Subject: Servo motor for our chip mounters

Hello,

We build chip mounters. Each axis is a ball screw that makes short moves all day, with hard stops and reversals. For these axes we need an AC servo motor with a built-in position encoder, 6,000 a year. The axes lie level, so no holding brake is needed. They must also creep smoothly.

The motor runs from our cabinet amplifier: 200 V three-phase, 6 A continuous and 25 A for short peaks. We need 1 kW, which is 3.18 N m at 3,000 rpm, with peaks of 12.5 N m and a top speed of 5,000 rpm. The amplifier reads 2,000 pulses a turn with an index, over three signal pairs at 5 V. At power-up it needs the rotor's pole position over the same pairs.

The machine side is fixed. The flange is 86 mm square, with an 80 h7 pilot 3 mm high and four M6 bolts on a 100 mm circle, put in from the motor's side. The shaft is plain, 16 h6, and stands 35 mm out of the mounting face. A clamp coupling takes its last 30 mm, and the end has an M5 thread that takes a screw 12 mm deep. The shaft must bear 350 N sideways, 10 mm from its end, and 200 N along its axis.

Behind the mounting face there is room for 185 mm. Leads aside, nothing may stand more than 60 mm from the shaft's axis. The motor rides on a moving beam, so please stay under 6 kg. The air reaches 40 °C and carries oil mist and dust, so we ask for IP67 on the motor itself. Plugs away from it need not be sealed.

We know you as a maker of small motors, assembled by hand. You told us that your moulds and dies open in a straight line, without slides, and that your coil winder's needle is 2.2 mm wide. Please design within that.

Regards,
Purchasing, mounter division

The designer's answer:

**What the numbers ask for**

The amplifier sets the motor's torque constant from both sides. 3.18 N m at 6 A asks for at least 0.53 N m/A; 12.5 N m at 25 A asks for 0.50. At 5,000 rpm the voltage between the lines must stay under 200 V. The other load cases are 350 N on the shaft's end, 200 N along it, and a frame that runs hot in 40 °C air.

**1. Direct drive with magnets on the rotor.** A smaller motor behind a 3:1 gear would have to turn at 15,000 rpm, and its backlash would show at every reversal. The shaft therefore carries the rotor itself.

**2. Twelve tooth coils, eight poles.** An overlapping winding would span a pole pitch, about 24 mm at mid-slot, and its ends would cross each other. A coil round one tooth is about 10 mm wide and crosses no other. That saves copper and length.

**3. Twenty turns on a 91 mm stack.** Four coils in series give 80 turns a phase. With an estimated 0.94 T in the gap, the voltage constant is 2 × 80 × 0.866 × 0.94 × 0.0235 m × 0.091 m × 0.966 / √2 = 0.19 V s/rad a phase. Three times that is 0.57 N m/A.
- Rated torque takes 5.6 A and peak torque 22 A.
- 5,000 rpm gives 172 V between the lines.
- Eighteen turns would give 0.51 N m/A, too little. Twenty-four would give 206 V, too much.

The 1.0 mm wire lies in nested layers of 9, 7 and 4. They leave a lane of 2.7 mm down each slot, and its mouth is 2.6 mm, so the 2.2 mm needle passes.

**4. Two rotor rows, 7.5° apart.** Twelve slots and eight poles cog every 15°. Half that step between the rows cancels the main part. Both rows use one sintered core with its magnet seats 3.75° off the keyway; the second core is turned over. The magnets are NdFeB, glued on, and 3.5 mm thick in the middle. At 5,000 rpm each 13 g magnet pulls outward with 0.013 × 0.0206 × 524² = 74 N. Over 13.8 × 45.2 mm that is 0.12 N/mm²; epoxy bears several even when hot, and a 0.3 mm aramid band backs it up. The running gap outside the band is 0.5 mm.

**5. A housing in three lengths.** A die-cast can with its flange in one piece looks simpler. But 134 mm of depth at 1.5° draft leans 3.5 mm, and the wall between the 81 mm bore and the 86 mm square is only 2.5 mm. So the frame is extruded 6063-T6 and sawn to length, between two die-cast A380 brackets. A steel frame would add 205 cm³ × 5.15 g/cm³ = 1.06 kg and take the motor over 6 kg. The frame's corners are relieved to a 6 mm radius about each mounting bolt, for the bolt's head and key.

**6. Holding the stator when the aluminium grows.** The stack is ground to 81.1 +0.018/0 and shrunk into an 81 M7 bore. The least grip of 0.1 mm lasts for 0.1 / (81 × 11.5e-6) = 107 K, to about 127 °C. I estimate 98 °C at the frame at full load in 40 °C air. A 3 mm dowel backs up the fit. It is drilled through the frame into the cooled stack, so the stack needs only rough clocking during the hot drop. Alone it would see 12.5 / 0.0405 = 309 N, or 44 N/mm² in shear.

**7. A shaft located in front.** A 6204 in front is held both ways. A 6202 at the rear floats under a wave washer of about 70 N. Their centres are 121.5 mm apart and the side load is 38.5 mm outside the front one, so the front bearing carries 350 × (1 + 38.5/121.5) = 461 N and the rear 111 N. With 270 N along the axis, the front equivalent load is 0.56 × 461 + 2 × 270 = 798 N. A rating of 12.7 kN then gives about 22,000 h at 3,000 rpm. Bending in the C45 shaft is about 17 N/mm² at the 18 mm seal journal. Tripled for the notches at its steps and the ring groove, that is 51, against about 250 in fatigue.

The front bearing's aluminium seat lets go when warm. A picked shim therefore fills the space between outer ring and retaining ring to within 0.05 mm.

**8. An encoder without bearings of its own.** An enclosed encoder would bring a second pair of bearings and a coupling to line up. Here a glass disc with 2,000 lines and pole tracks sits on a hub on the shaft's rear stub. An emitter shines through it onto a detector on the board's motor side. A picked shim under the hub sets the gap to 0.4 mm. The hub's flats stand out through the board, so it can be phased with the board live.

**9. Keeping water out, and getting the leads out.** The 60 mm limit leaves 17 mm beyond the frame's side; the usual round, sealed 25 A angle connector stands taller. A low outlet with a flying lead reaches 54 mm. The seals are:
- a lip seal on the 18 mm journal, at 4.7 m/s at top speed; above 4 m/s the journal must be hardened to 55 HRC, which the model doesn't call for yet
- an O-ring on each bracket's spigot, 1.5 mm cord in a 1.2 mm deep groove
- gaskets under outlet and encoder cover, squeezed from 1.5 to 1.2 mm until moulded or cast feet bear
- rubber round each lead, with a bore 10% under the lead.

The power lead has four cores of 0.75 mm². A clamp behind a rib in the outlet takes its pull, and the earth core lies in a loop so that it goes taut last. The encoder lead has a crimped sleeve inside the cover, and a service loop.

**How each family is made**

- **Brackets and cover:** die-cast in straight-pull dies. The brackets are turned where they fit; the cover's side hole for the lead is drilled, since a slide is ruled out.
- **Frame:** bored from both ends, tapped and painted. The rear register is cut with the frame held on its finished stator seat, so the bearings line up.
- **Laminations:** stamped from 0.5 mm M400-50A, 182 to a motor, bonded and ground as a stack.
- **Insulation:** one PBT ring per stack end caps all twelve teeth, which suits hand assembly. Slot liners and wedges are polyester film.
- **Connection board:** takes all 24 coil ends, so there is no hand-twisted wiring. Its face toward the coils is bare laminate.
- **Shaft:** turned, with its seats and encoder stub ground between centres.
- **Bought:** bearings, seals, magnets, band, code disc, plugs, screws.

**Order of assembly**

1. Bond the stack, fit liners and end rings, wind, push in the wedges, solder the board, varnish.
2. Heat the frame and drop the stator against its shoulder. When cool, drill and pin it.
3. Solder the power lead from the open rear end, earth it and close the outlet.
4. Build and balance the rotor, press on its rear bearing, and fit it to the front bracket with bearing, shim, rings and seal.
5. Guide the rotor into the stator with a jig, because the magnets pull sideways. Add wave washer and rear bracket.
6. Pick the hub shim. Fit encoder base, disc and board. Hold the rotor on a pole with direct current, turn the hub to the signal's edge, and tighten.
7. Close the cover and test.

The encoder can be reached by taking off the cover. A damaged power lead costs more: encoder and rear bracket come off, and the encoder must be phased again. I accept that for the low outlet.

**Check against the brief**

- Flange, pilot, bolts, shaft end: met: 86 mm square, 80 h7 × 3, 6.6 mm holes on 100 mm, shaft 35 mm out with its last 30 at 16 h6, M5 tapped 14 mm deep for 12.
- Length 185 mm: met, 166 mm. Reach 60 mm: met, 55 mm at the outlet's edges and 57.6 mm at the flange's corners.
- Mass 6 kg: 5.1 kg estimated with leads and varnish; to be weighed.
- 3.18 N m within 6 A: 5.6 A calculated, 7% under the limit on an estimated field. Hot magnets lose about 0.1% per kelvin, so this must be worked out hot before release; heating in 40 °C air to be tested.
- Parts near the 98 °C frame: open. NBR ends at about 100 °C, the encoder's socket at 85 °C; FKM and a hotter-rated socket, or a cooler frame, are needed.
- 12.5 N m within 25 A: 22 A calculated without saturation; to be tested.
- 5,000 rpm: 172 of 200 V calculated; the torque left there is to be tested.
- Side load 350 N: met by shaft and bearings.
- Axial load 200 N: the bearing carries it. With a warm seat I estimate up to 0.27 mm of float against the 0.4 mm disc gap. This is the tightest spot, to be tested hot.
- 2,000 pulses, index and pole position on three pairs: the disc carries the tracks; the board's detector and line driver are still to be drawn, and its signals are to be tested on your amplifier.
- Smooth creep: to be tested.
- IP67 apart from the plugs: to be tested.
- Straight-pull tools and 2.2 mm needle: met; the one side hole is drilled, and the needle has 2.6 mm.
- 6,000 a year: about 24 a working day; winding and assembly times must be worked out.

There is no temperature sensor in the motor, so overload protection rests on the amplifier's reckoning from the current. Please confirm that yours does this; until you answer, the point is open.

design.py (build123d, millimetres) builds the pieces and their assembly, and ends with product, the parts list, where each made piece names the folder of its shop programs. Its other words: bodies: what moves as one, the first standing still; joins: how the copies of a body hold; joints: a tree, each at 0 in the pose drawn; flexible: thin and springy; cables: drawn only; order: each copy with the way it comes from, and how far; show: about six seconds of the product at work; part_of: the larger machine; in_place: wound, tied or threaded where it sits; yearly: how many are made in a year; spec: the ratings, loads, sizes and flows of such a product; drives: what moves each axis; tools: tool points with their payload; tolerances: datums, sizes and fits that matter, by piece. Part 1 of 2:

FILE: design.py
"""AC servo motor, 200 V, 1 kW, 86 mm flange."""

from math import cos, radians, sin, sqrt, tan

from build123d import *


# Mounting face: 86 mm servo flange, pilot 80 h7, holes for M6 on PCD 100
FLANGE, FLANGE_DIAGONAL = 86, 115
FLANGE_T = 8
PILOT_D, PILOT_H, PILOT_PLAY = 80, 3, 0.02
MOUNT_PCD, MOUNT_D = 100, 6.6
TIE_PCD, TIE_ANGLE = 89, 58  # the M4 screws that hold the brackets on the frame
TIE_HOLE_D, TIE_SINK_D, TIE_SINK_H = 4.5, 7.5, 4.3
POCKET_R, POCKET_DEPTH, HUB_D, RIB_W = 37.4, 6, 44, 10.5
MARK_D, MARK_DEPTH, MARK_PCD, MARK_ANGLE = 6, 0.6, 64, 64  # ejector marks
LENGTH = 166  # flange face to the end of the cover

# Rules for all pieces
STOCK = 0.5  # left on cast faces for the lathe
DRAFT_OUT, DRAFT_IN, DRAFT_PLASTIC = 1.5, 3, 0.6
LEAD_IN, RING_EDGE = 0.5, 0.3
EDGE_BREAK = 0.3  # on the cut edges of frame and brackets that a hand meets
TAP_DRILL = {3: 2.5, 4: 3.3, 5: 4.2}
DRILL_POINT = 140
M3_HOLE_D, M3_LENGTH, M3_PAN_HEAD = 3.4, 8, (5.6, 2.4, (0.36, 2.3))
GASKET_T, GASKET_GAP = 1.5, 1.2  # free, and squeezed until the covers' feet bear
SEMS_WASHERS = 1  # a plain and a spring washer, captive on their screw

# Shaft end: 16 h6 x 30, centre hole DIN 332 D M5
SHAFT_D, SHAFT_OUT, SHAFT_USABLE, SHAFT_PLAY = 16, 35, 30, 0.006
CENTRE_D, END_THREAD = 8, 5
END_TAP_DEPTH, END_DRILL_DEPTH = 14, 17

# Lip seal DIN 3760 18 x 35 x 7, open side outward
SEAL_BORE, SEAL_OD, SEAL_W, SEAL_SUNK = 18, 35, 7, 0.5
SEAL_RIM_D, SEAL_LIP_D, SEAL_FLOOR = 30.6, 23.4, 1.8
SEAL_WINDOW_R, SEAL_WINDOW_ANGLE = 13.7, -3

# Bearings 6204 and 6202 as bore, outside, width
FRONT_BEARING, REAR_BEARING = (20, 47, 14), (15, 35, 11)
JOURNAL_GRIP, HOUSING_GRIP, FLOAT_PLAY = 0.012, 0.02, 0.02  # k5 journals, N7 seat in front; the rear outer ring slides
FRONT_BEARING_SUNK = 6.5  # under the flange face
BORE_RING_T, BORE_GROOVE_D, BORE_GROOVE_W = 1.75, 49.5, 1.85  # DIN 472 47
BEARING_SHIM_ID, BEARING_SHIM_OD, BEARING_SHIM_T = 37, 46.9, 0.3  # DIN 988 37 x 47 d12, picked to take up the outer ring's end play
SHAFT_RING_T, SHAFT_GROOVE_D, SHAFT_GROOVE_W = 1.2, 19, 1.3  # DIN 471 20
WAVE_GAP, WAVE_PRESS = 1.8, 0.3

# Frame and the spigots of both brackets
FRAME_Z, FRAME_BORE, FRAME_RAW_BORE = 24, 81, 78.4
FRAME_REAR_BORE, STATOR_STOP_D, STATOR_STOP_L = 80.5, 79.4, 2.5  # room round the connection board, and the shoulder behind the stack
RELIEF_R, FRAME_EDGE_R = 6, 1  # room for the mounting bolts and their key
REGISTER_D, REGISTER_DEPTH, SPIGOT_H, SPIGOT_PLAY, SPIGOT_INNER_R = 81.4, 6, 5.5, 0.03, 37.5  # H7 on g6, both turned
REGISTER_LEAD_IN = (0.4, 0.7)  # wide and deep, for the O-ring
ORING_BORE, ORING_CORD, ORING_GROOVE_W, ORING_LAND = 79, 1.5, 1.85, 0.7
TIE_LENGTH, TIE_TAP_DEPTH, TIE_DRILL_DEPTH = 12, 11, 13

# Inside of the front bracket
FRONT_BOSS_D, FRONT_BOSS_END, FRONT_WEB_T = 55, 24, 3.5
SEAL_STOP_D, FRONT_SHOULDER_D, SHOULDER_RELIEF = 31, 41, 0.5

# Stator: 12 slots, 20 turns of 1.0 wire on each tooth
SLOTS, LAMINATIONS, LAMINATION_T, STACK_Z = 12, 182, 0.5, 43
STATOR_BORE, STATOR_GRIP = 47, 0.1
STATOR_PIN_D, STATOR_PIN_L, SHEETS_BEHIND_PIN = 3, 6, 10  # ISO 2338 3 m6 x 6
TOOTH_W, TIP_X, YOKE_X, SLOT_MOUTH, SLOT_CORNER_R, SLOT_BOTTOM_R = 7.4, 24.5, 35.3, 2.6, 0.5, 12
PEGS, PEG_R, PEG_HOLE_D, PEG_L = 3, 37.4, 2, 2.5
PEG_T, PEG_LAND, PEG_LEAD_IN = 1.4, 0.4, 0.2  # diamond pegs: as wide as their holes round the ring, and so thick along its radius
# From wire to steel there are 2.5 along the liner, at its cuffs and under the wedge
LINER_T, LINER_CUFF, WEDGE_T, WEDGE_PLAY = 0.2, 2.5, 0.5, 0.15
# The layers nest, and leave a lane of 2.7 down each slot: it parts the phases, and passes a needle 2.2 wide
WIRE_D, ENAMEL, WIRE_PITCH, LAYER_TURNS, WIRE_BEND_R = 1, 0.07, 1.09, (9, 7, 4), 1.5
CROSSING_LIFTS = (0, 1.1, 1.1, 2, 3.1)  # of the rear end turns: in the first layer, on to the second, in it, on to the third, in it
LEAD_X, LEAD_OUT, WIRE_NOTCH_W = 35.7, 0.6, 1.3
SADDLE_WALL, INNER_GUIDE, OUTER_GUIDE, FOOT = 1.2, (1.5, 5.4), (37.3, 8.3), (39, 1)  # thickness or outer radius, and height
BOARD_PEG_R, BOARD_PEG_D, BOARD_PEG_L, BOARD_PEG_TEETH = 36.3, 1.5, 3.2, (2, 6, 9)
# The board's face toward the coils is bare laminate, and its copper keeps 3 from frame and bracket
BOARD_T, LINK_BOARD_OD, LINK_BOARD_ID, COIL_HOLE_D, BOARD_PEG_HOLE_D = 1.6, 76.4, 49, 1.4, 1.7
PHASE_PAD_X, PHASE_PAD_PITCH, PHASE_HOLE_D = 26.7, 5.6, 1.4

# Rotor: 8 poles in two rows, 7.5 degrees apart
POLES, SKEW = 8, 7.5
SEAT_D, COLLAR_D, REAR_SHOULDER_D, REAR_SHOULDER_H = 22, 26, 19, 3.5
SEAT_GRIP, CORE_GRIP, KEY_GRIP = 0.04, 0.025, 0.02  # in the balance rings, in the cores, of a key or pin in its seat
CORE_D, CORE_FLAT, ROTOR_D, BAND_PLAY, BAND_T = 41.8, 19.1, 45.2, 0.2, 0.3
MAGNET_W, MAGNET_EDGE, MAGNET_PLAY = 13.8, 1.25, 0.3
BALANCE_T = 3
KEY_W, KEY_L, KEY_SHAFT_DEPTH, KEY_HUB_DEPTH, KEY_PLAY = 6, 80, 3.5, 2.8, 0.06  # DIN 6885 A 6 x 6 x 80

# Rear bracket
REAR_T, REAR_RECESS_D, REAR_RECESS_H, REAR_BOSS_D, REAR_HOLE_D = 7, 63, 4, 42, 17
REAR_RIB_W, REAR_RIB_H, REAR_LUG_D, REAR_LUG_H, EAR_LUG_H = 2.5, 3, 7, 4, 6.2
M3_TAP_DEPTH, M3_DRILL_DEPTH = 5.5, 6.5

# Encoder, 2000 lines
TAIL_D, STUB_D, STUB_PLAY, STUB_Z, STUB_END_Z = 12, 8, 0.008, 23.3, 14  # 8 g5, ground with the journals
STUB_CENTRE_D, STUB_TAP_DEPTH, STUB_DRILL_DEPTH = 5.3, 8.5, 10  # DIN 332 D M3
DISC_OD, DISC_ID, DISC_T, DISC_Z, TRACK_R, DISC_PLAY = 33, 12, 1, 13.5, 14.5, 0.2
DETECTOR_H, OPTICAL_GAP, SHIM_D, SHIM_T = 0.9, 0.4, 14, 0.3  # the shim, DIN 988, is picked in steps of 0.05 to give that gap
HUB_FLANGE_D, HUB_FLANGE_T, HUB_FLOOR_Z, HUB_SEAT_Z, HUB_END_Z = 18, 1.5, 13.5, 11.7, 8
HUB_FLATS, HUB_FLATS_L, HUB_SINK_D, HUB_SCREW_L = 10, 2.5, 6, 10
BASE_FLOOR, BASE_OD, BASE_WALL, BASE_HOLE_D, BASE_PILOT_H = 2.5, 39, 2, 13.4, 1.5
EAR_R, EAR_W, EAR_SWING = 25.5, 3.3, 6
POST_R, POST_D, POST_HOLE_D, DOWEL_R, DOWEL_D = 20, 5, 1.7, 18.5, 1.5
CODE_BOARD_D, CODE_BOARD_HOLE_D, CODE_SCREW_HOLE_D, DOWEL_HOLE_D, EMITTER_HOLE_D = 47, 13, 2.4, 1.6, 0.7
EMITTER_D, EMITTER_H, EMITTER_SUNK, EMITTER_LEG_R, EMITTER_LEG_D, EMITTER_PITCH = 4.7, 4.2, 1.3, 21, 0.45, 2.54
SOCKET_X, SOCKET, SOCKET_PITCH, BOARD_PLUG_L = 15.5, (4, 14.5, 4.2), 1.25, 2.7

# Encoder cover
COVER_OD, COVER_WALL, COVER_FLAT, COVER_EDGE_R = 64.6, 2.6, 30.6, 3
COVER_FLANGE, COVER_FLANGE_R, COVER_FLANGE_T, COVER_SCREW_R = 70, 14.5, 3, 37.5
COVER_FOOT_D, FOOT_PLAY = 5.7, 0.2
COVER_LIP_H, COVER_LIP_PLAY, GROMMET_HOLE_D, GROMMET_Z = 2.5, 0.3, 6, 7.7
GROMMET_LIP, LEAD_SLEEVE, LEAD_SLEEVE_FLANGE = 1.5, (4.5, 3.5), (8, 0.6)  # diameter and length

# Power outlet and leads
OUTLET_W, OUTLET_TOP_W, OUTLET_H, OUTLET_SIDE_H = 43, 20, 10.1, 3.6
OUTLET_L, OUTLET_Z, OUTLET_WALL, OUTLET_ROOF, OUTLET_ROOM_W = 36, 44, 1.8, 1.5, 23.4
OUTLET_FLANGE_T, OUTLET_SCREWS, PAD_DEPTH, PAD_R = 2.4, (36, 25), 0.3, 3
OUTLET_FOOT_D, OUTLET_TAP_DEPTH, OUTLET_DRILL_DEPTH, OUTLET_RIB_T = 6.2, 4.2, 5, 2
LEAD_RING_D, LEAD_RING_L, LEAD_RING_EARS = 8.2, 5, (14, 3.2)
WINDOW, WINDOW_Z, EARTH_Y, EARTH_Z = (9.2, 4.4), 32.5, 8.5, 33
BUSH_FLANGE_W, BUSH_FLANGE_T, BUSH_OUT, BUSH_SQUEEZE = 14, 2.5, 1.5, 0.2
POWER_LEAD_D, ENCODER_LEAD_D, CORE_WIRE_D, SIGNAL_WIRE_D = 7, 3.5, 1.8, 0.7
LEAD_SEAL = 0.9  # the free bore of bush and grommet, as a share of the lead
LABEL, LABEL_R, LABEL_Z = (36, 50, 0.2), 2, 100

# Lower and upper limits of the fits, by ISO 286 but for the ground stack
LIMITS = {"16 h6": (-0.011, 0), "80 h7": (-0.03, 0), "81.4 g6": (-0.034, -0.012), "47 N7": (-0.033, -0.008), "35 H7": (0, 0.025),
          "81 M7": (-0.035, 0), "81.1 stack": (0, 0.018), "8 g5": (-0.011, -0.005)}

# Worked out from the sizes above
STACK_L = LAMINATIONS * LAMINATION_T
STACK_TOP = STACK_Z + STACK_L
SLOT_ANGLE = 360 / SLOTS
SLOT_RADII = [SLOT_CORNER_R] * 2 + [SLOT_BOTTOM_R] + [SLOT_CORNER_R] * 2
FRAME_L = LENGTH - FLANGE_T - FRAME_Z
REAR_Z = FRAME_Z - REAR_T
ENCODER_Z = REAR_Z + REAR_RECESS_H
COVER_H = REAR_Z - GASKET_GAP
BASE_H = ENCODER_Z - DISC_Z + OPTICAL_GAP + DETECTOR_H
HUB_TOP_Z = STUB_Z - SHIM_T
LINK_BOARD_Z = STACK_Z - OUTER_GUIDE[1] - BOARD_T
PINNED_SHEETS = range(SHEETS_BEHIND_PIN, SHEETS_BEHIND_PIN + round(STATOR_PIN_D / LAMINATION_T))
STATOR_PIN_Z = STACK_Z + SHEETS_BEHIND_PIN * LAMINATION_T + STATOR_PIN_D / 2
WIRE_R = (WIRE_D + ENAMEL) / 2
NEST = WIRE_PITCH * sqrt(3) / 2
FRONT_BEARING_TOP = LENGTH - FRONT_BEARING_SUNK
FRONT_BEARING_Z = FRONT_BEARING_TOP - FRONT_BEARING[2]
BORE_RING_Z = FRONT_BEARING_Z - BEARING_SHIM_T - BORE_RING_T  # it bears on the groove's far wall
REAR_BEARING_TOP = STACK_Z - BALANCE_T - REAR_SHOULDER_H
REAR_BEARING_Z = REAR_BEARING_TOP - REAR_BEARING[2]
REAR_FLOOR = REAR_BEARING_Z - WAVE_GAP - REAR_Z
REAR_BOSS_H = REAR_BEARING_TOP - LEAD_IN - REAR_Z
SEAL_Z = LENGTH + PILOT_H - SEAL_SUNK - SEAL_W
TIP_Z = LENGTH + SHAFT_OUT
CORE_BORE = SEAT_D + SEAT_GRIP - CORE_GRIP
PAD_X = FLANGE / 2 - PAD_DEPTH
STATOR_PIN_X = PAD_X - STATOR_PIN_L
POWER_LEAD_H = (OUTLET_H - OUTLET_ROOF) / 2
POWER_LEAD_X = PAD_X + GASKET_GAP + POWER_LEAD_H
UP = (Align.CENTER, Align.CENTER, Align.MIN)
DOWN = (Align.CENTER, Align.CENTER, Align.MAX)


def polar(r, angle):
    return r * cos(radians(angle)), r * sin(radians(angle))


def ring_of(r, count, start):
    return [polar(r, start + 360 * k / count) for k in range(count)]


def lean(height, draft):
    """How far a drafted wall leans over a height."""
    return height * tan(radians(draft))


MOUNT_HOLES = ring_of(MOUNT_PCD / 2, 4, 45)
TIE_HOLES = ring_of(TIE_PCD / 2, 4, TIE_ANGLE)
COVER_HOLES = ring_of(COVER_SCREW_R, 4, 45)
EAR_HOLES = ring_of(EAR_R, 2, 90)
POSTS = ring_of(POST_R, 4, 45)
DOWELS = ring_of(DOWEL_R, 2, 90)
EMITTER_LEGS = [(-EMITTER_LEG_R, side * EMITTER_PITCH / 2) for side in (1, -1)]
PHASE_PADS = [(PHASE_PAD_X, k * PHASE_PAD_PITCH) for k in (1, 0, -1)]
OUTLET_HOLES = [(x * OUTLET_SCREWS[0] / 2, y * OUTLET_SCREWS[1] / 2) for x, y in ((1, 1), (-1, 1), (-1, -1), (1, -1))]
PEG_HOLES = ring_of(PEG_R, 2 * PEGS, SLOT_ANGLE)  # each insulator takes every other one
BOARD_PEGS = [polar(BOARD_PEG_R, tooth * SLOT_ANGLE) for tooth in BOARD_PEG_TEETH]


# Shapes that several pieces share

def half_section(points, rounds=()):
    """A section (r, z) to revolve about z; rounds gives (index of a corner, radius)."""
    with BuildSketch(Plane.XZ) as section:
        Polygon(*points, align=None)
        for corner, radius in rounds:
            fillet(section.vertices().sort_by_distance((*points[corner], 0))[0], radius)
    return section.sketch


def ring_section(bore, outside, z0, z1, edge):
    """The section of a plain ring with its four edges broken."""
    with BuildSketch(Plane.XZ) as section:
        with Locations(((bore + outside) / 4, (z0 + z1) / 2)):
            Rectangle((outside - bore) / 2, z1 - z0)
        chamfer(section.vertices(), edge)
    return section.sketch


def drafted(sketch, height, angle, edge=0):
    """Prisms on a sketch that lies level, narrowing by the draft angle toward their far end, which may be rounded."""
    level = Plane((0, 0, sketch.bounding_box().center().Z), z_dir=(0, 0, height))
    prisms = [Solid.extrude(face, (0, 0, height)) for face in sketch.faces()]
    prisms = [prism.draft(prism.faces().filter_by(Plane.XY, reverse=True), level, angle) for prism in prisms]
    return [prism.fillet(edge, prism.faces().sort_by(Axis(level.origin, level.z_dir))[-1].edges()) if edge else prism for prism in prisms]


def tapped_hole(d, tap_depth, drill_depth):
    """A blind tapped hole that goes down from z = 0."""
    core = TAP_DRILL[d] / 2
    with BuildPart() as hole:
        revolve(half_section([(0, 0), (d / 2, 0), (d / 2, -tap_depth), (core, -tap_depth), (core, -drill_depth),
                              (0, -drill_depth - lean(core, 90 - DRILL_POINT / 2))]))
    return hole.part


def flange_outline(z=0):
    """The square of the mounting flange, with its corners clipped."""
    with BuildSketch(Plane.XY.offset(z)) as outline:
        Rectangle(FLANGE, FLANGE)
        Rectangle(FLANGE_DIAGONAL, FLANGE_DIAGONAL, rotation=45, mode=Mode.INTERSECT)
    return outline.sketch


def frame_outline(z=0):
    """The square of frame and rear bracket, relieved at the corners for the mounting bolts."""
    start = MOUNT_HOLES[0][0] - RELIEF_R
    with BuildSketch(Plane.XY.offset(z)) as outline:
        Rectangle(FLANGE, FLANGE)
        with GridLocations(FLANGE, FLANGE, 2, 2):
            RectangleRounded(FLANGE - 2 * start, FLANGE - 2 * start, RELIEF_R, mode=Mode.SUBTRACT)
        fillet([v for v in outline.vertices() if max(abs(v.X), abs(v.Y)) > FLANGE / 2 - FRAME_EDGE_R], FRAME_EDGE_R)
    return outline.sketch


def spigot_contour(face, way):
    """From a bracket's joint face at z = face over the O-ring groove and the centring land to the spigot's end; way is +1 or -1."""
    r, groove = (REGISTER_D - SPIGOT_PLAY) / 2, ORING_BORE / 2
    steps = [(r, 0), (r, ORING_LAND), (groove, ORING_LAND), (groove, ORING_LAND + ORING_GROOVE_W),
             (r, ORING_LAND + ORING_GROOVE_W), (r, SPIGOT_H - RING_EDGE), (r - RING_EDGE, SPIGOT_H)]
    return [(x, face + way * h) for x, h in steps]


def open_edges(bracket, z, holes=()):
    """The rim of a bracket's turned face at z, and the mouths of those holes in it."""
    face = bracket.faces().filter_by(Plane.XY).filter_by_position(Axis.Z, z - 0.01, z + 0.01).sort_by(SortBy.AREA)[-1]
    return face.outer_wire().edges() + [face.edges().filter_by(GeomType.CIRCLE).sort_by_distance((x, y, z))[0] for x, y in holes]


# Housing

def front_bracket_casting():
    """As it leaves the die, with stock on the faces that are turned; z = 0 is the mounting face."""
    back, floor, hub_floor = -FLANGE_T - STOCK, PILOT_H - POCKET_DEPTH, STOCK - FRONT_BEARING_SUNK
    web, rim_end = floor - FRONT_WEB_T, -FLANGE_T - SPIGOT_H - STOCK
    pilot, spigot, boss = PILOT_D / 2 + STOCK, REGISTER_D / 2 + STOCK, FRONT_BOSS_D / 2
    seat, stop, bore = SEAL_OD / 2 - STOCK, SEAL_STOP_D / 2 - STOCK, FRONT_BEARING[1] / 2 - STOCK
    seal_floor = SEAL_Z - LENGTH + STOCK
    with BuildPart() as casting:
        extrude(flange_outline(STOCK), back - STOCK, taper=DRAFT_OUT)
        Cylinder(PILOT_D / 2, 4 * FLANGE_T, mode=Mode.SUBTRACT)
        # Hub, bearing boss, web and spigot
        revolve(half_section([
            (pilot + lean(PILOT_H, DRAFT_IN), STOCK), (pilot, PILOT_H), (seat, PILOT_H),
            (seat - lean(SEAL_W, DRAFT_IN), seal_floor), (stop - lean(3, DRAFT_IN), seal_floor), (stop, hub_floor - STOCK),
            (FRONT_SHOULDER_D / 2 - 1, hub_floor - STOCK), (FRONT_SHOULDER_D / 2 - STOCK, hub_floor - 2 * STOCK),
            (bore - lean(FRONT_BOSS_END + hub_floor, 2), hub_floor - 2 * STOCK), (bore, -FRONT_BOSS_END),
            (boss, -FRONT_BOSS_END), (boss + lean(FRONT_BOSS_END + web, DRAFT_OUT), web),
            (SPIGOT_INNER_R - lean(web - rim_end, 4), web), (SPIGOT_INNER_R, rim_end), (spigot, rim_end),
            (spigot + lean(SPIGOT_H, DRAFT_IN), back)], rounds=[(3, 0.8), (8, 0.8), (11, 1), (12, 1)]))
        # Four pockets between rim, hub and ribs, each with an ejector mark
        with BuildSketch(Plane.XY.offset(PILOT_H), mode=Mode.PRIVATE) as pockets:
            Circle(POCKET_R)
            Circle(HUB_D / 2, mode=Mode.SUBTRACT)
            for angle in (45, -45):
                Rectangle(2 * PILOT_D, RIB_W, rotation=angle, mode=Mode.SUBTRACT)
            fillet(pockets.vertices(), 1.2)
        add(drafted(pockets.sketch, -POCKET_DEPTH, DRAFT_IN + 1, 0.6), mode=Mode.SUBTRACT)
        with BuildSketch(Plane.XY.offset(floor)):
            with PolarLocations(MARK_PCD / 2, 4, MARK_ANGLE):
                Circle(MARK_D / 2)
        extrude(amount=-MARK_DEPTH, taper=5, mode=Mode.SUBTRACT)
        # The ribs are cored out from behind, on both sides of the bearing boss
        for inner, outer, z in ((boss + 0.7, SPIGOT_INNER_R - 1.5, web - 2), (SEAL_OD / 2 + 1, bore - 0.8, web - 2)):
            with BuildSketch(Plane.XY.offset(z), mode=Mode.PRIVATE) as hollows:
                with PolarLocations((inner + outer) / 2, 4, 45):
                    RectangleRounded(outer - inner, RIB_W - 5, 1.5)
            add(drafted(hollows.sketch, -z - 0.5, DRAFT_IN + 0.5, 0.6), mode=Mode.SUBTRACT)
    return casting.part


def front_bore_contour():
    """Through the front bracket from the pilot to the boss: seal seat, shoulder, bearing seat, ring groove."""
    seal, stop, seat, groove = SEAL_OD / 2, SEAL_STOP_D / 2, (FRONT_BEARING[1] - HOUSING_GRIP) / 2, BORE_GROOVE_D / 2
    top, bottom = -FRONT_BEARING_SUNK, BORE_RING_Z + BORE_GROOVE_W - LENGTH
    return [(seal + LEAD_IN / 2, PILOT_H), (seal, PILOT_H - LEAD_IN), (seal, SEAL_Z - LENGTH), (stop, SEAL_Z - LENGTH),
            (stop, top + SHOULDER_RELIEF), (FRONT_SHOULDER_D / 2, top + SHOULDER_RELIEF), (FRONT_SHOULDER_D / 2, top),
            (seat, top), (seat, bottom), (groove, bottom), (groove, bottom - BORE_GROOVE_W), (seat, bottom - BORE_GROOVE_W),
            (seat, LEAD_IN - FRONT_BOSS_END), (seat + LEAD_IN, -FRONT_BOSS_END)]


def make_front_bracket():
    pilot = (PILOT_D - PILOT_PLAY) / 2
    end = -FLANGE_T - SPIGOT_H
    with BuildPart() as bracket:
        add(front_bracket_casting())
        # Mounting face and pilot
        revolve(half_section([(FLANGE, 0), (pilot, 0), (pilot, PILOT_H - LEAD_IN), (pilot - LEAD_IN, PILOT_H), (FLANGE, PILOT_H + 1)]), mode=Mode.SUBTRACT)
        # Joint face, spigot and bores
        revolve(half_section([(FLANGE, -FLANGE_T), *spigot_contour(-FLANGE_T, -1), (SPIGOT_INNER_R - 1, end),
                              (SPIGOT_INNER_R - 1, end - 1), (FLANGE, end - 1)]), mode=Mode.SUBTRACT)
        revolve(half_section([(0, PILOT_H), *front_bore_contour(), (0, -FRONT_BOSS_END)]), mode=Mode.SUBTRACT)
        with Locations(*MOUNT_HOLES):
            Hole(MOUNT_D / 2, FLANGE_T)
        with Locations(*TIE_HOLES):
            CounterBoreHole(TIE_HOLE_D / 2, TIE_SINK_D / 2, TIE_SINK_H, FLANGE_T)
        chamfer(open_edges(bracket, 0, MOUNT_HOLES + TIE_HOLES) + open_edges(bracket, -FLANGE_T, MOUNT_HOLES), EDGE_BREAK)
    return bracket.part


def frame_bore_contour():
    """Through the frame from the rear end: register, room for the board, stator shoulder, stator seat, register."""
    register, room, stop, seat = REGISTER_D / 2, FRAME_REAR_BORE / 2, STATOR_STOP_D / 2, FRAME_BORE / 2
    shoulder, (wide, deep) = STACK_Z - FRAME_Z, REGISTER_LEAD_IN
    return [(register + wide, 0), (register, deep), (register, REGISTER_DEPTH), (room, REGISTER_DEPTH),
            (room, shoulder - STATOR_STOP_L - 1), (stop, shoulder - STATOR_STOP_L), (stop, shoulder), (seat, shoulder),
            (seat, FRAME_L - REGISTER_DEPTH - 1), (register, FRAME_L - REGISTER_DEPTH), (register, FRAME_L - deep), (register + wide, FRAME_L)]


def side_plane(x, z):
    """On the outlet's side of the motor, looking out: its x runs across the motor, its y up."""
    return Plane((x, 0, z), x_dir=(0, 1, 0), z_dir=(1, 0, 0))


def make_frame():
    """z = 0 is the rear end."""
    with BuildPart() as frame:
        extrude(frame_outline(), FRAME_L)
        chamfer(frame.edges().filter_by(Axis.Z, reverse=True), EDGE_BREAK)
        revolve(half_section([(0, 0), *frame_bore_contour(), (0, FRAME_L)]), mode=Mode.SUBTRACT)
        with Locations(*[Location((x, y, z), (turn, 0, 0)) for x, y in TIE_HOLES for z, turn in ((FRAME_L, 0), (0, 180))]):
            add(tapped_hole(4, TIE_TAP_DEPTH, TIE_DRILL_DEPTH), mode=Mode.SUBTRACT)
        # Bare seat for the outlet; inside its gasket lie the phase cores' window, the stator pin's hole and the earth thread
        with BuildSketch(side_plane(PAD_X, OUTLET_Z - FRAME_Z)):
            RectangleRounded(OUTLET_W + 1, OUTLET_L + 1, PAD_R + LEAD_IN)
        extrude(amount=1, mode=Mode.SUBTRACT)
        with BuildSketch(side_plane(PAD_X, OUTLET_Z - FRAME_Z)):
            with Locations((0, WINDOW_Z - OUTLET_Z)):
                SlotOverall(*WINDOW)
            with Locations((0, STATOR_PIN_Z - OUTLET_Z)):
                Circle((STATOR_PIN_D - KEY_GRIP) / 2)
            with Locations((EARTH_Y, EARTH_Z - OUTLET_Z)):
                Circle(3 / 2)
        extrude(amount=-10, mode=Mode.SUBTRACT)
        # The outlet's threads lie outside its gasket, so they are blind
        with Locations(*[side_plane(PAD_X, OUTLET_Z - FRAME_Z).location * Pos(x, y) for x, y in OUTLET_HOLES]):
            add(tapped_hole(3, OUTLET_TAP_DEPTH, OUTLET_DRILL_DEPTH), mode=Mode.SUBTRACT)
    return frame.part


def rear_bracket_casting():
    """As it leaves the die; z = 0 is the cover's face"""
    face, rim_end = REAR_T + STOCK, REAR_T + SPIGOT_H + STOCK
    recess, hole, bore, boss = REAR_RECESS_D / 2 - STOCK, REAR_HOLE_D / 2 - STOCK, REAR_BEARING[1] / 2 - STOCK, REAR_BOSS_D / 2
    spigot = REGISTER_D / 2 + STOCK
    with BuildPart() as casting:
        extrude(frame_outline(-STOCK), face + STOCK, taper=DRAFT_OUT)
        Cylinder(PILOT_D / 2, 4 * REAR_T, mode=Mode.SUBTRACT)
        revolve(half_section([
            (spigot, -STOCK), (recess, -STOCK), (recess - lean(REAR_RECESS_H, 5), REAR_RECESS_H - STOCK),
            (hole, REAR_RECESS_H - STOCK), (hole - lean(4, 5), REAR_FLOOR + STOCK),
            (bore - lean(REAR_BOSS_H - REAR_FLOOR, DRAFT_IN), REAR_FLOOR + STOCK), (bore, REAR_BOSS_H), (boss, REAR_BOSS_H),
            (boss + lean(REAR_BOSS_H - REAR_T, DRAFT_IN), REAR_T), (SPIGOT_INNER_R - lean(SPIGOT_H + STOCK, 5), REAR_T),
            (SPIGOT_INNER_R, rim_end), (spigot, rim_end), (spigot + lean(SPIGOT_H, DRAFT_IN), face)], rounds=[(2, 0.8), (5, 0.8), (8, 1), (9, 1)]))
        # Ribs from the bearing boss to the spigot, and lugs behind the tapped holes
        with BuildSketch(Plane.XY.offset(REAR_T - 1)):
            with PolarLocations((boss + SPIGOT_INNER_R) / 2, 4, 45):
                Rectangle(SPIGOT_INNER_R - boss + 2, REAR_RIB_W)
        extrude(amount=REAR_RIB_H + 1, taper=DRAFT_IN)
        with BuildSketch(Plane.XY.offset(REAR_T - 1)):
            with PolarLocations(EAR_R - 1.5, 2, 90):
                SlotOverall(REAR_LUG_D + 3, REAR_LUG_D)
        extrude(amount=EAR_LUG_H, taper=DRAFT_IN)
        with BuildSketch(Plane.XY.offset(REAR_T - 1)):
            with Locations(*ring_of(SPIGOT_INNER_R - 1.5, 4, 45)):
                Circle(REAR_LUG_D / 2)
        extrude(amount=REAR_LUG_H, taper=DRAFT_IN)
    return casting.part


def rear_bore_contour():
    """Through the rear bracket from the cover's face: recess, encoder seat, pilot hole, spring seat, bearing seat."""
    recess, hole, seat = REAR_RECESS_D / 2, REAR_HOLE_D / 2, (REAR_BEARING[1] + FLOAT_PLAY) / 2
    return [(recess + LEAD_IN, 0), (recess, LEAD_IN), (recess, REAR_RECESS_H), (hole + LEAD_IN, REAR_RECESS_H),
            (hole, REAR_RECESS_H + LEAD_IN), (hole, REAR_FLOOR), (seat, REAR_FLOOR), (seat, REAR_BOSS_H - LEAD_IN),
            (seat + LEAD_IN, REAR_BOSS_H)]


def make_rear_bracket():
    end = REAR_T + SPIGOT_H
    with BuildPart() as bracket:
        add(rear_bracket_casting())
        Cylinder(FLANGE, 1, align=DOWN, mode=Mode.SUBTRACT)
        revolve(half_section([(FLANGE, REAR_T), *spigot_contour(REAR_T, 1), (SPIGOT_INNER_R - 1, end),
                              (SPIGOT_INNER_R - 1, end + 1), (FLANGE, end + 1)]), mode=Mode.SUBTRACT)
        revolve(half_section([(0, 0), *rear_bore_contour(), (0, REAR_BOSS_H)]), mode=Mode.SUBTRACT)
        with Locations(*[Location((x, y, 0), (180, 0, 0)) for x, y in TIE_HOLES]):
            CounterBoreHole(TIE_HOLE_D / 2, TIE_SINK_D / 2, TIE_SINK_H, REAR_T)
        with Locations(*[Location((x, y, 0), (180, 0, 0)) for x, y in COVER_HOLES],
                       *[Location((x, y, REAR_RECESS_H), (180, 0, 0)) for x, y in EAR_HOLES]):
            add(tapped_hole(3, M3_TAP_DEPTH, M3_DRILL_DEPTH), mode=Mode.SUBTRACT)
        chamfer(open_edges(bracket, 0, TIE_HOLES) + open_edges(bracket, REAR_T), EDGE_BREAK)
    return bracket.part


def cup_outline(inset, z):
    """The cover's round with a flat for the grommet."""
    with BuildSketch(Plane.XY.offset(z)) as outline:
        Circle(COVER_OD / 2 - inset)
        with Locations((COVER_FLAT - inset, 0)):
            Rectangle(COVER_OD, COVER_OD, align=(Align.MIN, Align.CENTER), mode=Mode.SUBTRACT)
        fillet(outline.vertices().group_by(Axis.X)[-1], 8 - inset)
    return outline.sketch


def encoder_cover_casting():
    """z = 0 is its closed end"""
    shoulder, top = COVER_H - COVER_FLANGE_T, COVER_H + COVER_LIP_H
    with BuildPart() as cover:
        extrude(cup_outline(0, shoulder), -shoulder, taper=DRAFT_OUT)
        fillet(cover.faces().sort_by(Axis.Z)[0].edges(), COVER_EDGE_R)
        with BuildSketch(Plane.XY.offset(COVER_H)):
            RectangleRounded(COVER_FLANGE, COVER_FLANGE, COVER_FLANGE_R)
        extrude(amount=-COVER_FLANGE_T, taper=DRAFT_IN)
        # A lip centres it in the rear bracket
        with BuildSketch(Plane.XY.offset(COVER_H)):
            Circle((REAR_RECESS_D - COVER_LIP_PLAY) / 2)
        extrude(amount=COVER_LIP_H, taper=DRAFT_IN)
        # Feet that pass the gasket and take the screws' force
        with BuildSketch(Plane.XY.offset(COVER_H)):
            with Locations(*COVER_HOLES):
                Circle(COVER_FOOT_D / 2)
        extrude(amount=GASKET_GAP, taper=DRAFT_IN)
        extrude(cup_outline(COVER_WALL, top), COVER_WALL - top, taper=2.5, mode=Mode.SUBTRACT)
        fillet(cover.faces().filter_by(Plane.XY).sort_by(Axis.Z)[1].edges(), 1.2)
    return cover.part


def make_encoder_cover():
    with BuildPart() as cover:
        add(encoder_cover_casting())
        with Locations(*[(x, y, REAR_Z) for x, y in COVER_HOLES]):
            Hole(M3_HOLE_D / 2, COVER_FLANGE_T + GASKET_GAP)
        with Locations(side_plane(COVER_FLAT, GROMMET_Z)):
            Hole(GROMMET_HOLE_D / 2, 2 * COVER_WALL)
    return cover.part


def make_cover_gasket():
    with BuildPart() as gasket:
        with BuildSketch():
            RectangleRounded(COVER_FLANGE, COVER_FLANGE, COVER_FLANGE_R)
            Circle(REAR_RECESS_D / 2, mode=Mode.SUBTRACT)
            with Locations(*COVER_HOLES):
                Circle((COVER_FOOT_D + FOOT_PLAY) / 2, mode=Mode.SUBTRACT)
        extrude(amount=GASKET_T)
    return gasket.part


def outlet_section(inset):
    """Across the outlet: a flat top and two sloping flanks."""
    with BuildSketch(Plane.XZ) as section:
        Polygon((OUTLET_W / 2, -1), (OUTLET_W / 2, OUTLET_SIDE_H - inset), (OUTLET_TOP_W / 2, OUTLET_H - inset),
                (-OUTLET_TOP_W / 2, OUTLET_H - inset), (-OUTLET_W / 2, OUTLET_SIDE_H - inset), (-OUTLET_W / 2, -1), align=None)
    return section.sketch


def lead_notch(r, y):
    """A round-topped notch about the power lead, open toward the frame."""
    flare = 6
    x, z = polar(r, flare)
    foot = x + lean(POWER_LEAD_H + z, flare)
    with BuildSketch(Plane.XZ.offset(-y)) as notch:
        with BuildLine():
            Polyline((-x, POWER_LEAD_H + z), (-foot, 0), (foot, 0), (x, POWER_LEAD_H + z))
            ThreePointArc((x, POWER_LEAD_H + z), (0, POWER_LEAD_H + r), (-x, POWER_LEAD_H + z))
        make_face()
    return notch.sketch


BUSH_Y = OUTLET_L / 2 - OUTLET_WALL  # inner face of the wall that the lead passes
BUSH_NOTCH_R = POWER_LEAD_H - 0.1


def outlet_room():
    """The hollow of the outlet, with the rib that holds the bush against the end wall and stops the lead's clamp ring."""
    with BuildPart() as room:
        with BuildSketch():
            RectangleRounded(OUTLET_ROOM_W, 2 * BUSH_Y, 1)
            with Locations((0, BUSH_Y - BUSH_FLANGE_T - OUTLET_RIB_T / 2)):
                Rectangle(OUTLET_W, OUTLET_RIB_T, mode=Mode.SUBTRACT)
        extrude(amount=OUTLET_H, taper=DRAFT_PLASTIC)
        extrude(outlet_section(OUTLET_ROOF), OUTLET_L, both=True, mode=Mode.INTERSECT)
        extrude(lead_notch(POWER_LEAD_D / 2 + 0.1, BUSH_Y - 1), BUSH_FLANGE_T + OUTLET_RIB_T)
        extrude(lead_notch(BUSH_NOTCH_R, OUTLET_L / 2), OUTLET_WALL + 1)
    return room.part


def make_power_outlet():
    """z = 0 lies on the gasket; the lead leaves toward +y."""
    with BuildPart() as outlet:
        with BuildSketch():
            RectangleRounded(OUTLET_W, OUTLET_L, PAD_R)
        extrude(amount=OUTLET_H + 1, taper=DRAFT_PLASTIC)
        extrude(outlet_section(0), OUTLET_L, both=True, mode=Mode.INTERSECT)
        # Recesses for the four screws
        with BuildSketch(Plane.XY.offset(OUTLET_FLANGE_T)):
            with GridLocations(OUTLET_ROOM_W + 2 * OUTLET_WALL + OUTLET_L, 1, 2, 1):
                RectangleRounded(OUTLET_L, 2 * BUSH_Y, 1.5)
        extrude(amount=OUTLET_H, taper=-DRAFT_PLASTIC, mode=Mode.SUBTRACT)
        add(outlet_room(), mode=Mode.SUBTRACT)
        # Feet that pass the gasket and take the screws' force
        with BuildSketch():
            with Locations(*OUTLET_HOLES):
                Circle(OUTLET_FOOT_D / 2)
        extrude(amount=-GASKET_GAP, taper=DRAFT_IN)
        with Locations(*OUTLET_HOLES):
            Hole(M3_HOLE_D / 2, 2 * OUTLET_FLANGE_T)
    return outlet.part


def make_outlet_bush():
    """The rubber that seals and grips the power lead; z = 0 is its inner end, y points away from the frame"""
    flat = Plane.XZ.location.inverse()
    with BuildPart() as bush:
        with BuildSketch():
            Rectangle(BUSH_FLANGE_W, 2 * POWER_LEAD_H + BUSH_SQUEEZE, align=(Align.CENTER, Align.MIN))
        extrude(amount=BUSH_FLANGE_T)
        with BuildSketch():
            add(flat * lead_notch(POWER_LEAD_H + BUSH_SQUEEZE, 0))
        extrude(amount=BUSH_FLANGE_T + OUTLET_WALL + BUSH_OUT)
        with Locations((0, POWER_LEAD_H + BUSH_SQUEEZE / 2)):
            Hole(LEAD_SEAL * POWER_LEAD_D / 2)
    return bush.part


# A narrow frame under the outlet's walls, between its feet
OUTLET_GASKET = (OUTLET_SCREWS[0] - OUTLET_FOOT_D - FOOT_PLAY, OUTLET_L, 1.5)  # width, length, corner radius
GASKET_WINDOW = (OUTLET_ROOM_W, OUTLET_L - 7, -0.5)  # width, length, offset from the middle


def make_outlet_gasket():
    with BuildPart() as gasket:
        with BuildSketch():
            RectangleRounded(*OUTLET_GASKET)
            with Locations((0, GASKET_WINDOW[2])):
                RectangleRounded(*GASKET_WINDOW[:2], 1, mode=Mode.SUBTRACT)
        extrude(amount=GASKET_T)
    return gasket.part


def make_label():
    with BuildPart() as label:
        with BuildSketch():
            RectangleRounded(*LABEL[:2], LABEL_R)
        extrude(amount=LABEL[2])
    return label.part


# Stator

def slot_corners(inset=0):
    """One slot about +x, from one tooth's tip round to the next one's, inset from the steel."""
    half = radians(SLOT_ANGLE / 2)
    tip_end = TIP_X * tan(half) - SLOT_MOUTH / 2 / cos(half)
    yoke, flank = YOKE_X - inset, TOOTH_W / 2 + inset
    along_tooth = [(TIP_X + inset, tip_end), (TIP_X + inset, flank), (yoke, flank)]
    side = [tuple(Vector(p).rotate(Axis.Z, -SLOT_ANGLE / 2))[:2] for p in along_tooth]
    return side + [(yoke / cos(half), 0)] + [(x, -y) for x, y in reversed(side)]


def slot_outline():
    """The slot with its mouth, as (x, y, corner radius)."""
    inside = STATOR_BORE / 2 - 1.5
    return [(inside, -SLOT_MOUTH / 2, 0), *[(*p, r) for p, r in zip(slot_corners(), [0, *SLOT_RADII, 0])], (inside, SLOT_MOUTH / 2, 0)]


def make_lamination():
    with BuildPart() as lamination:
        with BuildSketch() as slot:
            with BuildLine():
                FilletPolyline(*[p[:2] for p in slot_outline()], radius=[p[2] for p in slot_outline()[1:-1]])
                Line(slot_outline()[-1][:2], slot_outline()[0][:2])
            make_face()
        with BuildSketch() as sheet:
            Circle((FRAME_BORE + STATOR_GRIP) / 2)
            Circle(STATOR_BORE / 2, mode=Mode.SUBTRACT)
            with PolarLocations(0, SLOTS, SLOT_ANGLE / 2):
                add(slot.sketch, mode=Mode.SUBTRACT)
            with Locations(*PEG_HOLES):
                Circle(PEG_HOLE_D / 2, mode=Mode.SUBTRACT)
        extrude(sheet.sketch, LAMINATION_T)
    return lamination.part


def make_pinned_lamination():
    """The pin's hole is drilled into the stack through the frame's, after the shrink fit, so the stack needs no close
    clocking."""
    with BuildPart() as lamination:
        add(make_lamination())
        with BuildSketch():
            with Locations((STATOR_PIN_X, 0)):
                RectangleRounded(STATOR_PIN_L, STATOR_PIN_D, RING_EDGE, align=(Align.MIN, Align.CENTER))
        extrude(amount=LAMINATION_T, mode=Mode.SUBTRACT)
    return lamination.part


def creased_film(outside, inside, radii, t):
    """Film along the slots, between two lines of corners; z = 0 is its rear end."""
    with BuildPart() as film:
        with BuildSketch():
            with BuildLine():
                outer = FilletPolyline(*outside, radius=radii)
                inner = FilletPolyline(*inside, radius=[r - t for r in radii])
                Line(outer @ 0, inner @ 0)
                Line(outer @ 1, inner @ 1)
            make_face()
        extrude(amount=STACK_L + 2 * LINER_CUFF)
    return film.part


def make_slot_liner():
    return creased_film(slot_corners(), slot_corners(LINER_T), SLOT_RADII, LINER_T)


def wedge_corners(lift):
    """A shallow roof over the slot's mouth, so far above the lips of the liner."""
    x = TIP_X + LINER_T + lift
    edge = Vector(x, TOOTH_W / 2 + LINER_T + WEDGE_PLAY).rotate(Axis.Z, -SLOT_ANGLE / 2)
    return [(edge.X, edge.Y), (x / cos(radians(SLOT_ANGLE / 2)), 0), (edge.X, -edge.Y)]


def make_slot_wedge():
    """Pushed in under the finished coils, it laps the liner on both sides and shuts the slot."""
    return creased_film(wedge_corners(WEDGE_T), wedge_corners(0), [2 * WEDGE_T], WEDGE_T)


def layer_y(layer):
    """From a tooth's middle to the wire of a layer."""
    return TOOTH_W / 2 + LINER_T + WIRE_PITCH / 2 + layer * NEST


def coil_turns():
    """The x and the layer of each turn on the tooth on +x: the wire is laid inward, outward and inward again."""
    turns = []
    for layer, count in enumerate(LAYER_TURNS):
        row = [(YOKE_X - LINER_T - (k + 0.5 + layer % 2 / 2) * WIRE_PITCH, layer) for k in range(count)]
        turns += row[::-1] if layer % 2 else row
    return turns


COIL_ENDS = [(LEAD_X, layer_y(0)), (LEAD_X, -layer_y(len(LAYER_TURNS) - 1))]  # start and finish


def make_tooth_insulator():
    """One ring caps all twelve teeth; z = 0 lies on the stack. The rear one is turned over, and carries the board."""
    crown, guide_x = LINER_CUFF + WIRE_BEND_R - WIRE_PITCH / 2, min(coil_turns())[0] - WIRE_PITCH / 2
    with BuildPart() as tooth:
        # The saddle that the wire is wound over, hollow beneath
        with BuildSketch(Plane.YZ.offset(guide_x - 0.5)) as saddle:
            Trapezoid(TOOTH_W, crown, 90 - DRAFT_PLASTIC, align=(Align.CENTER, Align.MIN))
            fillet(saddle.vertices().group_by(Axis.Y)[-1], WIRE_BEND_R - WIRE_PITCH / 2)
        extrude(amount=YOKE_X - guide_x + 1)
        with BuildSketch(mode=Mode.PRIVATE) as hollow:
            with Locations(((guide_x + YOKE_X) / 2, 0)):
                RectangleRounded(YOKE_X - guide_x - 0.6, TOOTH_W - 2 * SADDLE_WALL, 0.8)
        add(drafted(hollow.sketch, crown - SADDLE_WALL, 1), mode=Mode.SUBTRACT)
        # The inner guide keeps the turns off the wedge's way
        with BuildSketch():
            with Locations((guide_x, 0)):
                Rectangle(INNER_GUIDE[0], TOOTH_W, align=(Align.MAX, Align.CENTER))
        extrude(amount=INNER_GUIDE[1], taper=DRAFT_PLASTIC)
    with BuildPart() as insulator:
        # The outer guide, and its foot on the yoke
        with BuildSketch():
            Circle(OUTER_GUIDE[0])
        extrude(amount=OUTER_GUIDE[1], taper=DRAFT_PLASTIC)
        with BuildSketch():
            Circle(FOOT[0])
        extrude(amount=FOOT[1], taper=DRAFT_PLASTIC)
        with BuildSketch(mode=Mode.PRIVATE) as room:
            RegularPolygon(YOKE_X, SLOTS, major_radius=False, rotation=SLOT_ANGLE / 2)
            fillet(room.vertices(), SLOT_BOTTOM_R)
        add(drafted(room.sketch, OUTER_GUIDE[1], -DRAFT_PLASTIC), mode=Mode.SUBTRACT)
        # Notches hold both ends of each coil in line with the board's holes
        with BuildSketch(Plane.YZ.offset(YOKE_X - 1), mode=Mode.PRIVATE) as notches:
            with Locations(*[(-y, LINER_CUFF) for _, y in COIL_ENDS]):
                Trapezoid(WIRE_NOTCH_W, OUTER_GUIDE[1], 90 + DRAFT_PLASTIC, align=(Align.CENTER, Align.MIN))
        notch_pair = extrude(notches.sketch, 4, mode=Mode.PRIVATE)
        with PolarLocations(0, SLOTS):
            add(notch_pair, mode=Mode.SUBTRACT)
            add(tooth.part)
        # Three diamond pegs grip in the laminations by their lands alone, so they centre the ring however it has shrunk
        side = [(PEG_T / 2, 0), (PEG_LAND / 2, PEG_HOLE_D / 2), (-PEG_LAND / 2, PEG_HOLE_D / 2)]
        with BuildSketch():
            with PolarLocations(PEG_R, PEGS, SLOT_ANGLE):
                Polygon(*side, *[(-x, -y) for x, y in side], align=None)
        extrude(amount=-PEG_L, taper=DRAFT_OUT)
        chamfer(insulator.edges().group_by(Axis.Z)[0], PEG_LEAD_IN)
        # Three round ones, unevenly spaced, lead the board on one way only
        with Locations(*[(x, -y, OUTER_GUIDE[1]) for x, y in BOARD_PEGS]):
            Cone(BOARD_PEG_D / 2, BOARD_PEG_D / 2 - 0.2, BOARD_PEG_L, align=UP)
    return insulator.part


def coil_corners():
    """The wire's corners from start to finish, and the radius of each bend; z = 0 is the stack's rear face, and both ends go down through the board.
    The front end turns nest like the legs; the wire moves on at the rear, where each layer crosses the one below."""
    turns, end_z = coil_turns(), -OUTER_GUIDE[1] - BOARD_T - LEAD_OUT
    radius = lambda layer: WIRE_BEND_R + layer * NEST
    x, jog = turns[0][0], -LINER_CUFF - lean(WIRE_BEND_R, 45 / 2)
    corners = [((*COIL_ENDS[0], jog + x - LEAD_X), WIRE_BEND_R), ((x, layer_y(0), jog), WIRE_BEND_R)]
    for (x, layer), (next_x, next_layer) in zip(turns, [*turns[1:], (None, None)]):
        y, front = layer_y(layer), STACK_L + LINER_CUFF + radius(layer)
        corners += [((x, y, front), radius(layer)), ((x, -y, front), radius(layer))]
        if next_x:
            rear = -LINER_CUFF - WIRE_BEND_R - CROSSING_LIFTS[layer + next_layer]
            corners += [((x, -y, rear), radius(layer)), ((next_x, layer_y(next_layer), rear), radius(next_layer))]
    corners += [((*at, WIRE_BEND_R - OUTER_GUIDE[1]), WIRE_BEND_R) for at in ((x, -y), COIL_ENDS[1])]
    points, radii = zip(*corners)
    return [(*COIL_ENDS[0], end_z), *points, (*COIL_ENDS[1], end_z)], radii


def bent_path(corners, radii):
    """Straights through those points, with a bend at each corner."""
    points, path = [Vector(p) for p in corners], []
    at = points[0]
    for before, corner, after, r in zip(points, points[1:], points[2:], radii):
        come, go = (corner - before).normalized(), (after - corner).normalized()
        leg = lean(r, come.get_angle(go) / 2)
        path += [Edge.make_line(at, corner - come * leg), Edge.make_tangent_arc(corner - come * leg, come, corner + go * leg)]
        at = corner + go * leg
    return path + [Edge.make_line(at, points[-1])]


def round_wire(path, d):
    with BuildPart() as wire:
        with BuildSketch(Plane(path[0] @ 0, z_dir=path[0] % 0)):
            Circle(d / 2)
        sweep(path=Wire(path))
    return wire.part


def make_coil():
    return round_wire(bent_path(*coil_corners()), 2 * WIRE_R)


def coil_ends(tooth):
    """Where the start and the finish of a tooth's coil pass the connection board."""
    return [tuple(Vector(end).rotate(Axis.Z, tooth * SLOT_ANGLE))[:2] for end in COIL_ENDS]


def make_connection_board():
    with BuildPart() as board:
        with BuildSketch():
            Circle(LINK_BOARD_OD / 2)
            Circle(LINK_BOARD_ID / 2, mode=Mode.SUBTRACT)
            with Locations(*[end for tooth in range(SLOTS) for end in coil_ends(tooth)]):
                Circle(COIL_HOLE_D / 2, mode=Mode.SUBTRACT)
            with Locations(*PHASE_PADS):
                Circle(PHASE_HOLE_D / 2, mode=Mode.SUBTRACT)
            with Locations(*BOARD_PEGS):
                Circle(BOARD_PEG_HOLE_D / 2, mode=Mode.SUBTRACT)
        extrude(amount=BOARD_T)
    return board.part

# Rotor

def shaft_steps():
    """Diameter and upper end of each step, from the encoder's stub to the tip."""
    return [(STUB_D - STUB_PLAY, STUB_Z), (TAIL_D, REAR_BEARING_Z), (REAR_BEARING[0] + JOURNAL_GRIP, REAR_BEARING_TOP),
            (REAR_SHOULDER_D, STACK_Z - BALANCE_T), (SEAT_D + SEAT_GRIP, STACK_TOP + BALANCE_T), (COLLAR_D, FRONT_BEARING_Z),
            (FRONT_BEARING[0] + JOURNAL_GRIP, FRONT_BEARING_TOP + 3), (SEAL_BORE, TIP_Z - SHAFT_USABLE), (SHAFT_D - SHAFT_PLAY, TIP_Z)]


def shaft_contour():
    """The points (r, z) of each step, with a chamfer on each edge that a piece is pushed over."""
    steps, edge = shaft_steps(), RING_EDGE
    contour, start = [], STUB_END_Z
    for k, (d, end) in enumerate(steps):
        r = d / 2
        foot = [(r - edge, start), (r, start + edge)] if k == 0 or d > steps[k - 1][0] else [(r, start)]
        head = [(r, end - edge), (r - edge, end)] if k + 1 == len(steps) or d > steps[k + 1][0] else [(r, end)]
        contour.append(foot + head)
        start = end
    return contour


def make_shaft():
    """Its z is the motor's."""
    with BuildPart() as shaft:
        revolve(half_section([(0, STUB_END_Z), *sum(shaft_contour(), []), (0, TIP_Z)]))
        with Locations((0, 0, TIP_Z)):
            add(tapped_hole(END_THREAD, END_TAP_DEPTH, END_DRILL_DEPTH), mode=Mode.SUBTRACT)
            Cone(END_THREAD / 2, CENTRE_D / 2, lean((CENTRE_D - END_THREAD) / 2, 60), align=DOWN, mode=Mode.SUBTRACT)
        # Ring groove, keyway, and the rear centre with the encoder's thread
        with BuildSketch(Plane.XY.offset(FRONT_BEARING_TOP)):
            Circle(COLLAR_D / 2)
            Circle(SHAFT_GROOVE_D / 2, mode=Mode.SUBTRACT)
        extrude(amount=SHAFT_GROOVE_W, mode=Mode.SUBTRACT)
        with BuildSketch(side_plane(SEAT_D / 2 - KEY_SHAFT_DEPTH, STACK_Z + STACK_L / 2)):
            SlotOverall(KEY_L, KEY_W - KEY_GRIP, rotation=90)
        extrude(amount=KEY_W, mode=Mode.SUBTRACT)
        with Locations(Location((0, 0, STUB_END_Z), (180, 0, 0))):
            add(tapped_hole(3, STUB_TAP_DEPTH, STUB_DRILL_DEPTH), mode=Mode.SUBTRACT)
            Cone(3 / 2, STUB_CENTRE_D / 2, lean((STUB_CENTRE_D - 3) / 2, 60), align=DOWN, mode=Mode.SUBTRACT)
    return shaft.part


def rotor_core_outline(grow=0):
    """Eight seats for the magnets, turned by half the skew from the keyway"""
    with BuildSketch() as outline:
        RegularPolygon(CORE_D / 2 + grow, POLES, major_radius=False, rotation=SKEW / 2)
        with PolarLocations(CORE_FLAT + grow, POLES, SKEW / 2):
            Rectangle(5, MAGNET_W + MAGNET_PLAY - 2 * grow, align=(Align.MIN, Align.CENTER), mode=Mode.SUBTRACT)
    return outline.sketch


def rotor_core_hole(bore, grow=0):
    with BuildSketch() as hole:
        Circle(bore / 2 + grow)
        Rectangle(SEAT_D / 2 + KEY_HUB_DEPTH + grow, KEY_W + KEY_PLAY + 2 * grow, align=(Align.MIN, Align.CENTER))
    return hole.sketch


def rotor_core_lead_in():
    """A chamfer that ends in a flat, so that the punch has no feather edge."""
    with BuildPart() as lead_in:
        Cone(SEAT_D / 2 + LEAD_IN + 0.2, SEAT_D / 2 + 0.2, LEAD_IN, align=UP)
    return lead_in.part


def make_rotor_core():
    """The second core is turned over on the key, which sets the rows apart."""
    with BuildPart() as core:
        extrude(rotor_core_outline(), STACK_L / 2)
        extrude(rotor_core_hole(CORE_BORE), STACK_L / 2, mode=Mode.SUBTRACT)
        with Locations(Location(), Location((0, 0, STACK_L / 2), (180, 0, 0))):
            add(rotor_core_lead_in(), mode=Mode.SUBTRACT)
    return core.part


def make_magnet():
    """Loaf-shaped, on the seat toward +x"""
    shoulder = CORE_FLAT + MAGNET_EDGE
    with BuildPart() as magnet:
        with BuildSketch(Plane.XY.offset(MAGNET_PLAY / 2)):
            with BuildLine():
                Polyline((shoulder, MAGNET_W / 2), (CORE_FLAT, MAGNET_W / 2), (CORE_FLAT, -MAGNET_W / 2), (shoulder, -MAGNET_W / 2))
                ThreePointArc((shoulder, -MAGNET_W / 2), (ROTOR_D / 2, 0), (shoulder, MAGNET_W / 2))
            make_face()
        extrude(amount=STACK_L / 2 - MAGNET_PLAY)
    return magnet.part


def make_magnet_band():
    with BuildPart() as band:
        with BuildSketch():
            Circle((ROTOR_D + BAND_PLAY) / 2 + BAND_T)
            Circle((ROTOR_D + BAND_PLAY) / 2, mode=Mode.SUBTRACT)
        extrude(amount=STACK_L + 2 * BALANCE_T)
    return band.part


def make_balance_ring():
    with BuildPart() as ring:
        revolve(ring_section(SEAT_D, ROTOR_D, 0, BALANCE_T, RING_EDGE))
    return ring.part


def make_key():
    with BuildPart() as key:
        with BuildSketch():
            SlotOverall(KEY_L, KEY_W, rotation=90)
        extrude(amount=KEY_W)
    return key.part


# Encoder

def encoder_hub_contour():
    """Outside of the hub from its closed end: the neck that the disc is centred round, the flange, the sleeve. z is the motor's."""
    neck, flange, sleeve, seat, edge = (DISC_ID - DISC_PLAY) / 2, HUB_FLANGE_D / 2, TAIL_D / 2, DISC_Z + DISC_T, RING_EDGE
    return [(neck - edge, HUB_END_Z), (neck, HUB_END_Z + edge), (neck, seat), (flange, seat), (flange, seat + HUB_FLANGE_T),
            (sleeve, seat + HUB_FLANGE_T), (sleeve, HUB_TOP_Z)]


def make_encoder_hub():
    with BuildPart() as hub:
        revolve(half_section([(M3_HOLE_D / 2, HUB_SEAT_Z), (HUB_SINK_D / 2, HUB_SEAT_Z), (HUB_SINK_D / 2, HUB_END_Z), *encoder_hub_contour(),
                              (STUB_D / 2 + RING_EDGE, HUB_TOP_Z), (STUB_D / 2, HUB_TOP_Z - RING_EDGE), (STUB_D / 2, HUB_FLOOR_Z),
                              (M3_HOLE_D / 2, HUB_FLOOR_Z)]))
        # Two flats stand out behind the board: a spanner turns the hub to phase it, and holds it against its screw
        with BuildSketch(Plane.XY.offset(HUB_END_Z)):
            with PolarLocations(HUB_FLATS / 2, 2, 90):
                Rectangle(DISC_ID, DISC_ID, align=(Align.MIN, Align.CENTER))
        extrude(amount=HUB_FLATS_L, mode=Mode.SUBTRACT)
    return hub.part


def make_hub_shim():
    with BuildPart() as shim:
        with BuildSketch():
            Circle(SHIM_D / 2)
            Circle(STUB_D / 2, mode=Mode.SUBTRACT)
        extrude(amount=SHIM_T)
    return shim.part


def make_code_disc():
    with BuildPart() as disc:
        revolve(ring_section(DISC_ID, DISC_OD, 0, DISC_T, 0.1))
    return disc.part


def emitter_room():
    """The emitter's socket in the base, and the channel for its legs."""
    with BuildPart() as room:
        with BuildSketch(mode=Mode.PRIVATE) as channel:
            with Locations((-(TRACK_R + EMITTER_LEG_R) / 2, 0)):
                SlotCenterToCenter(EMITTER_LEG_R - TRACK_R, EMITTER_D + 1.1)
        add(drafted(channel.sketch, EMITTER_SUNK + 0.3, 2))
        with Locations((-TRACK_R, 0)):
            Cone(EMITTER_D / 2 + 0.08, EMITTER_D / 2 + 0.02, EMITTER_SUNK + EMITTER_H - 1, align=UP)
    return room.part
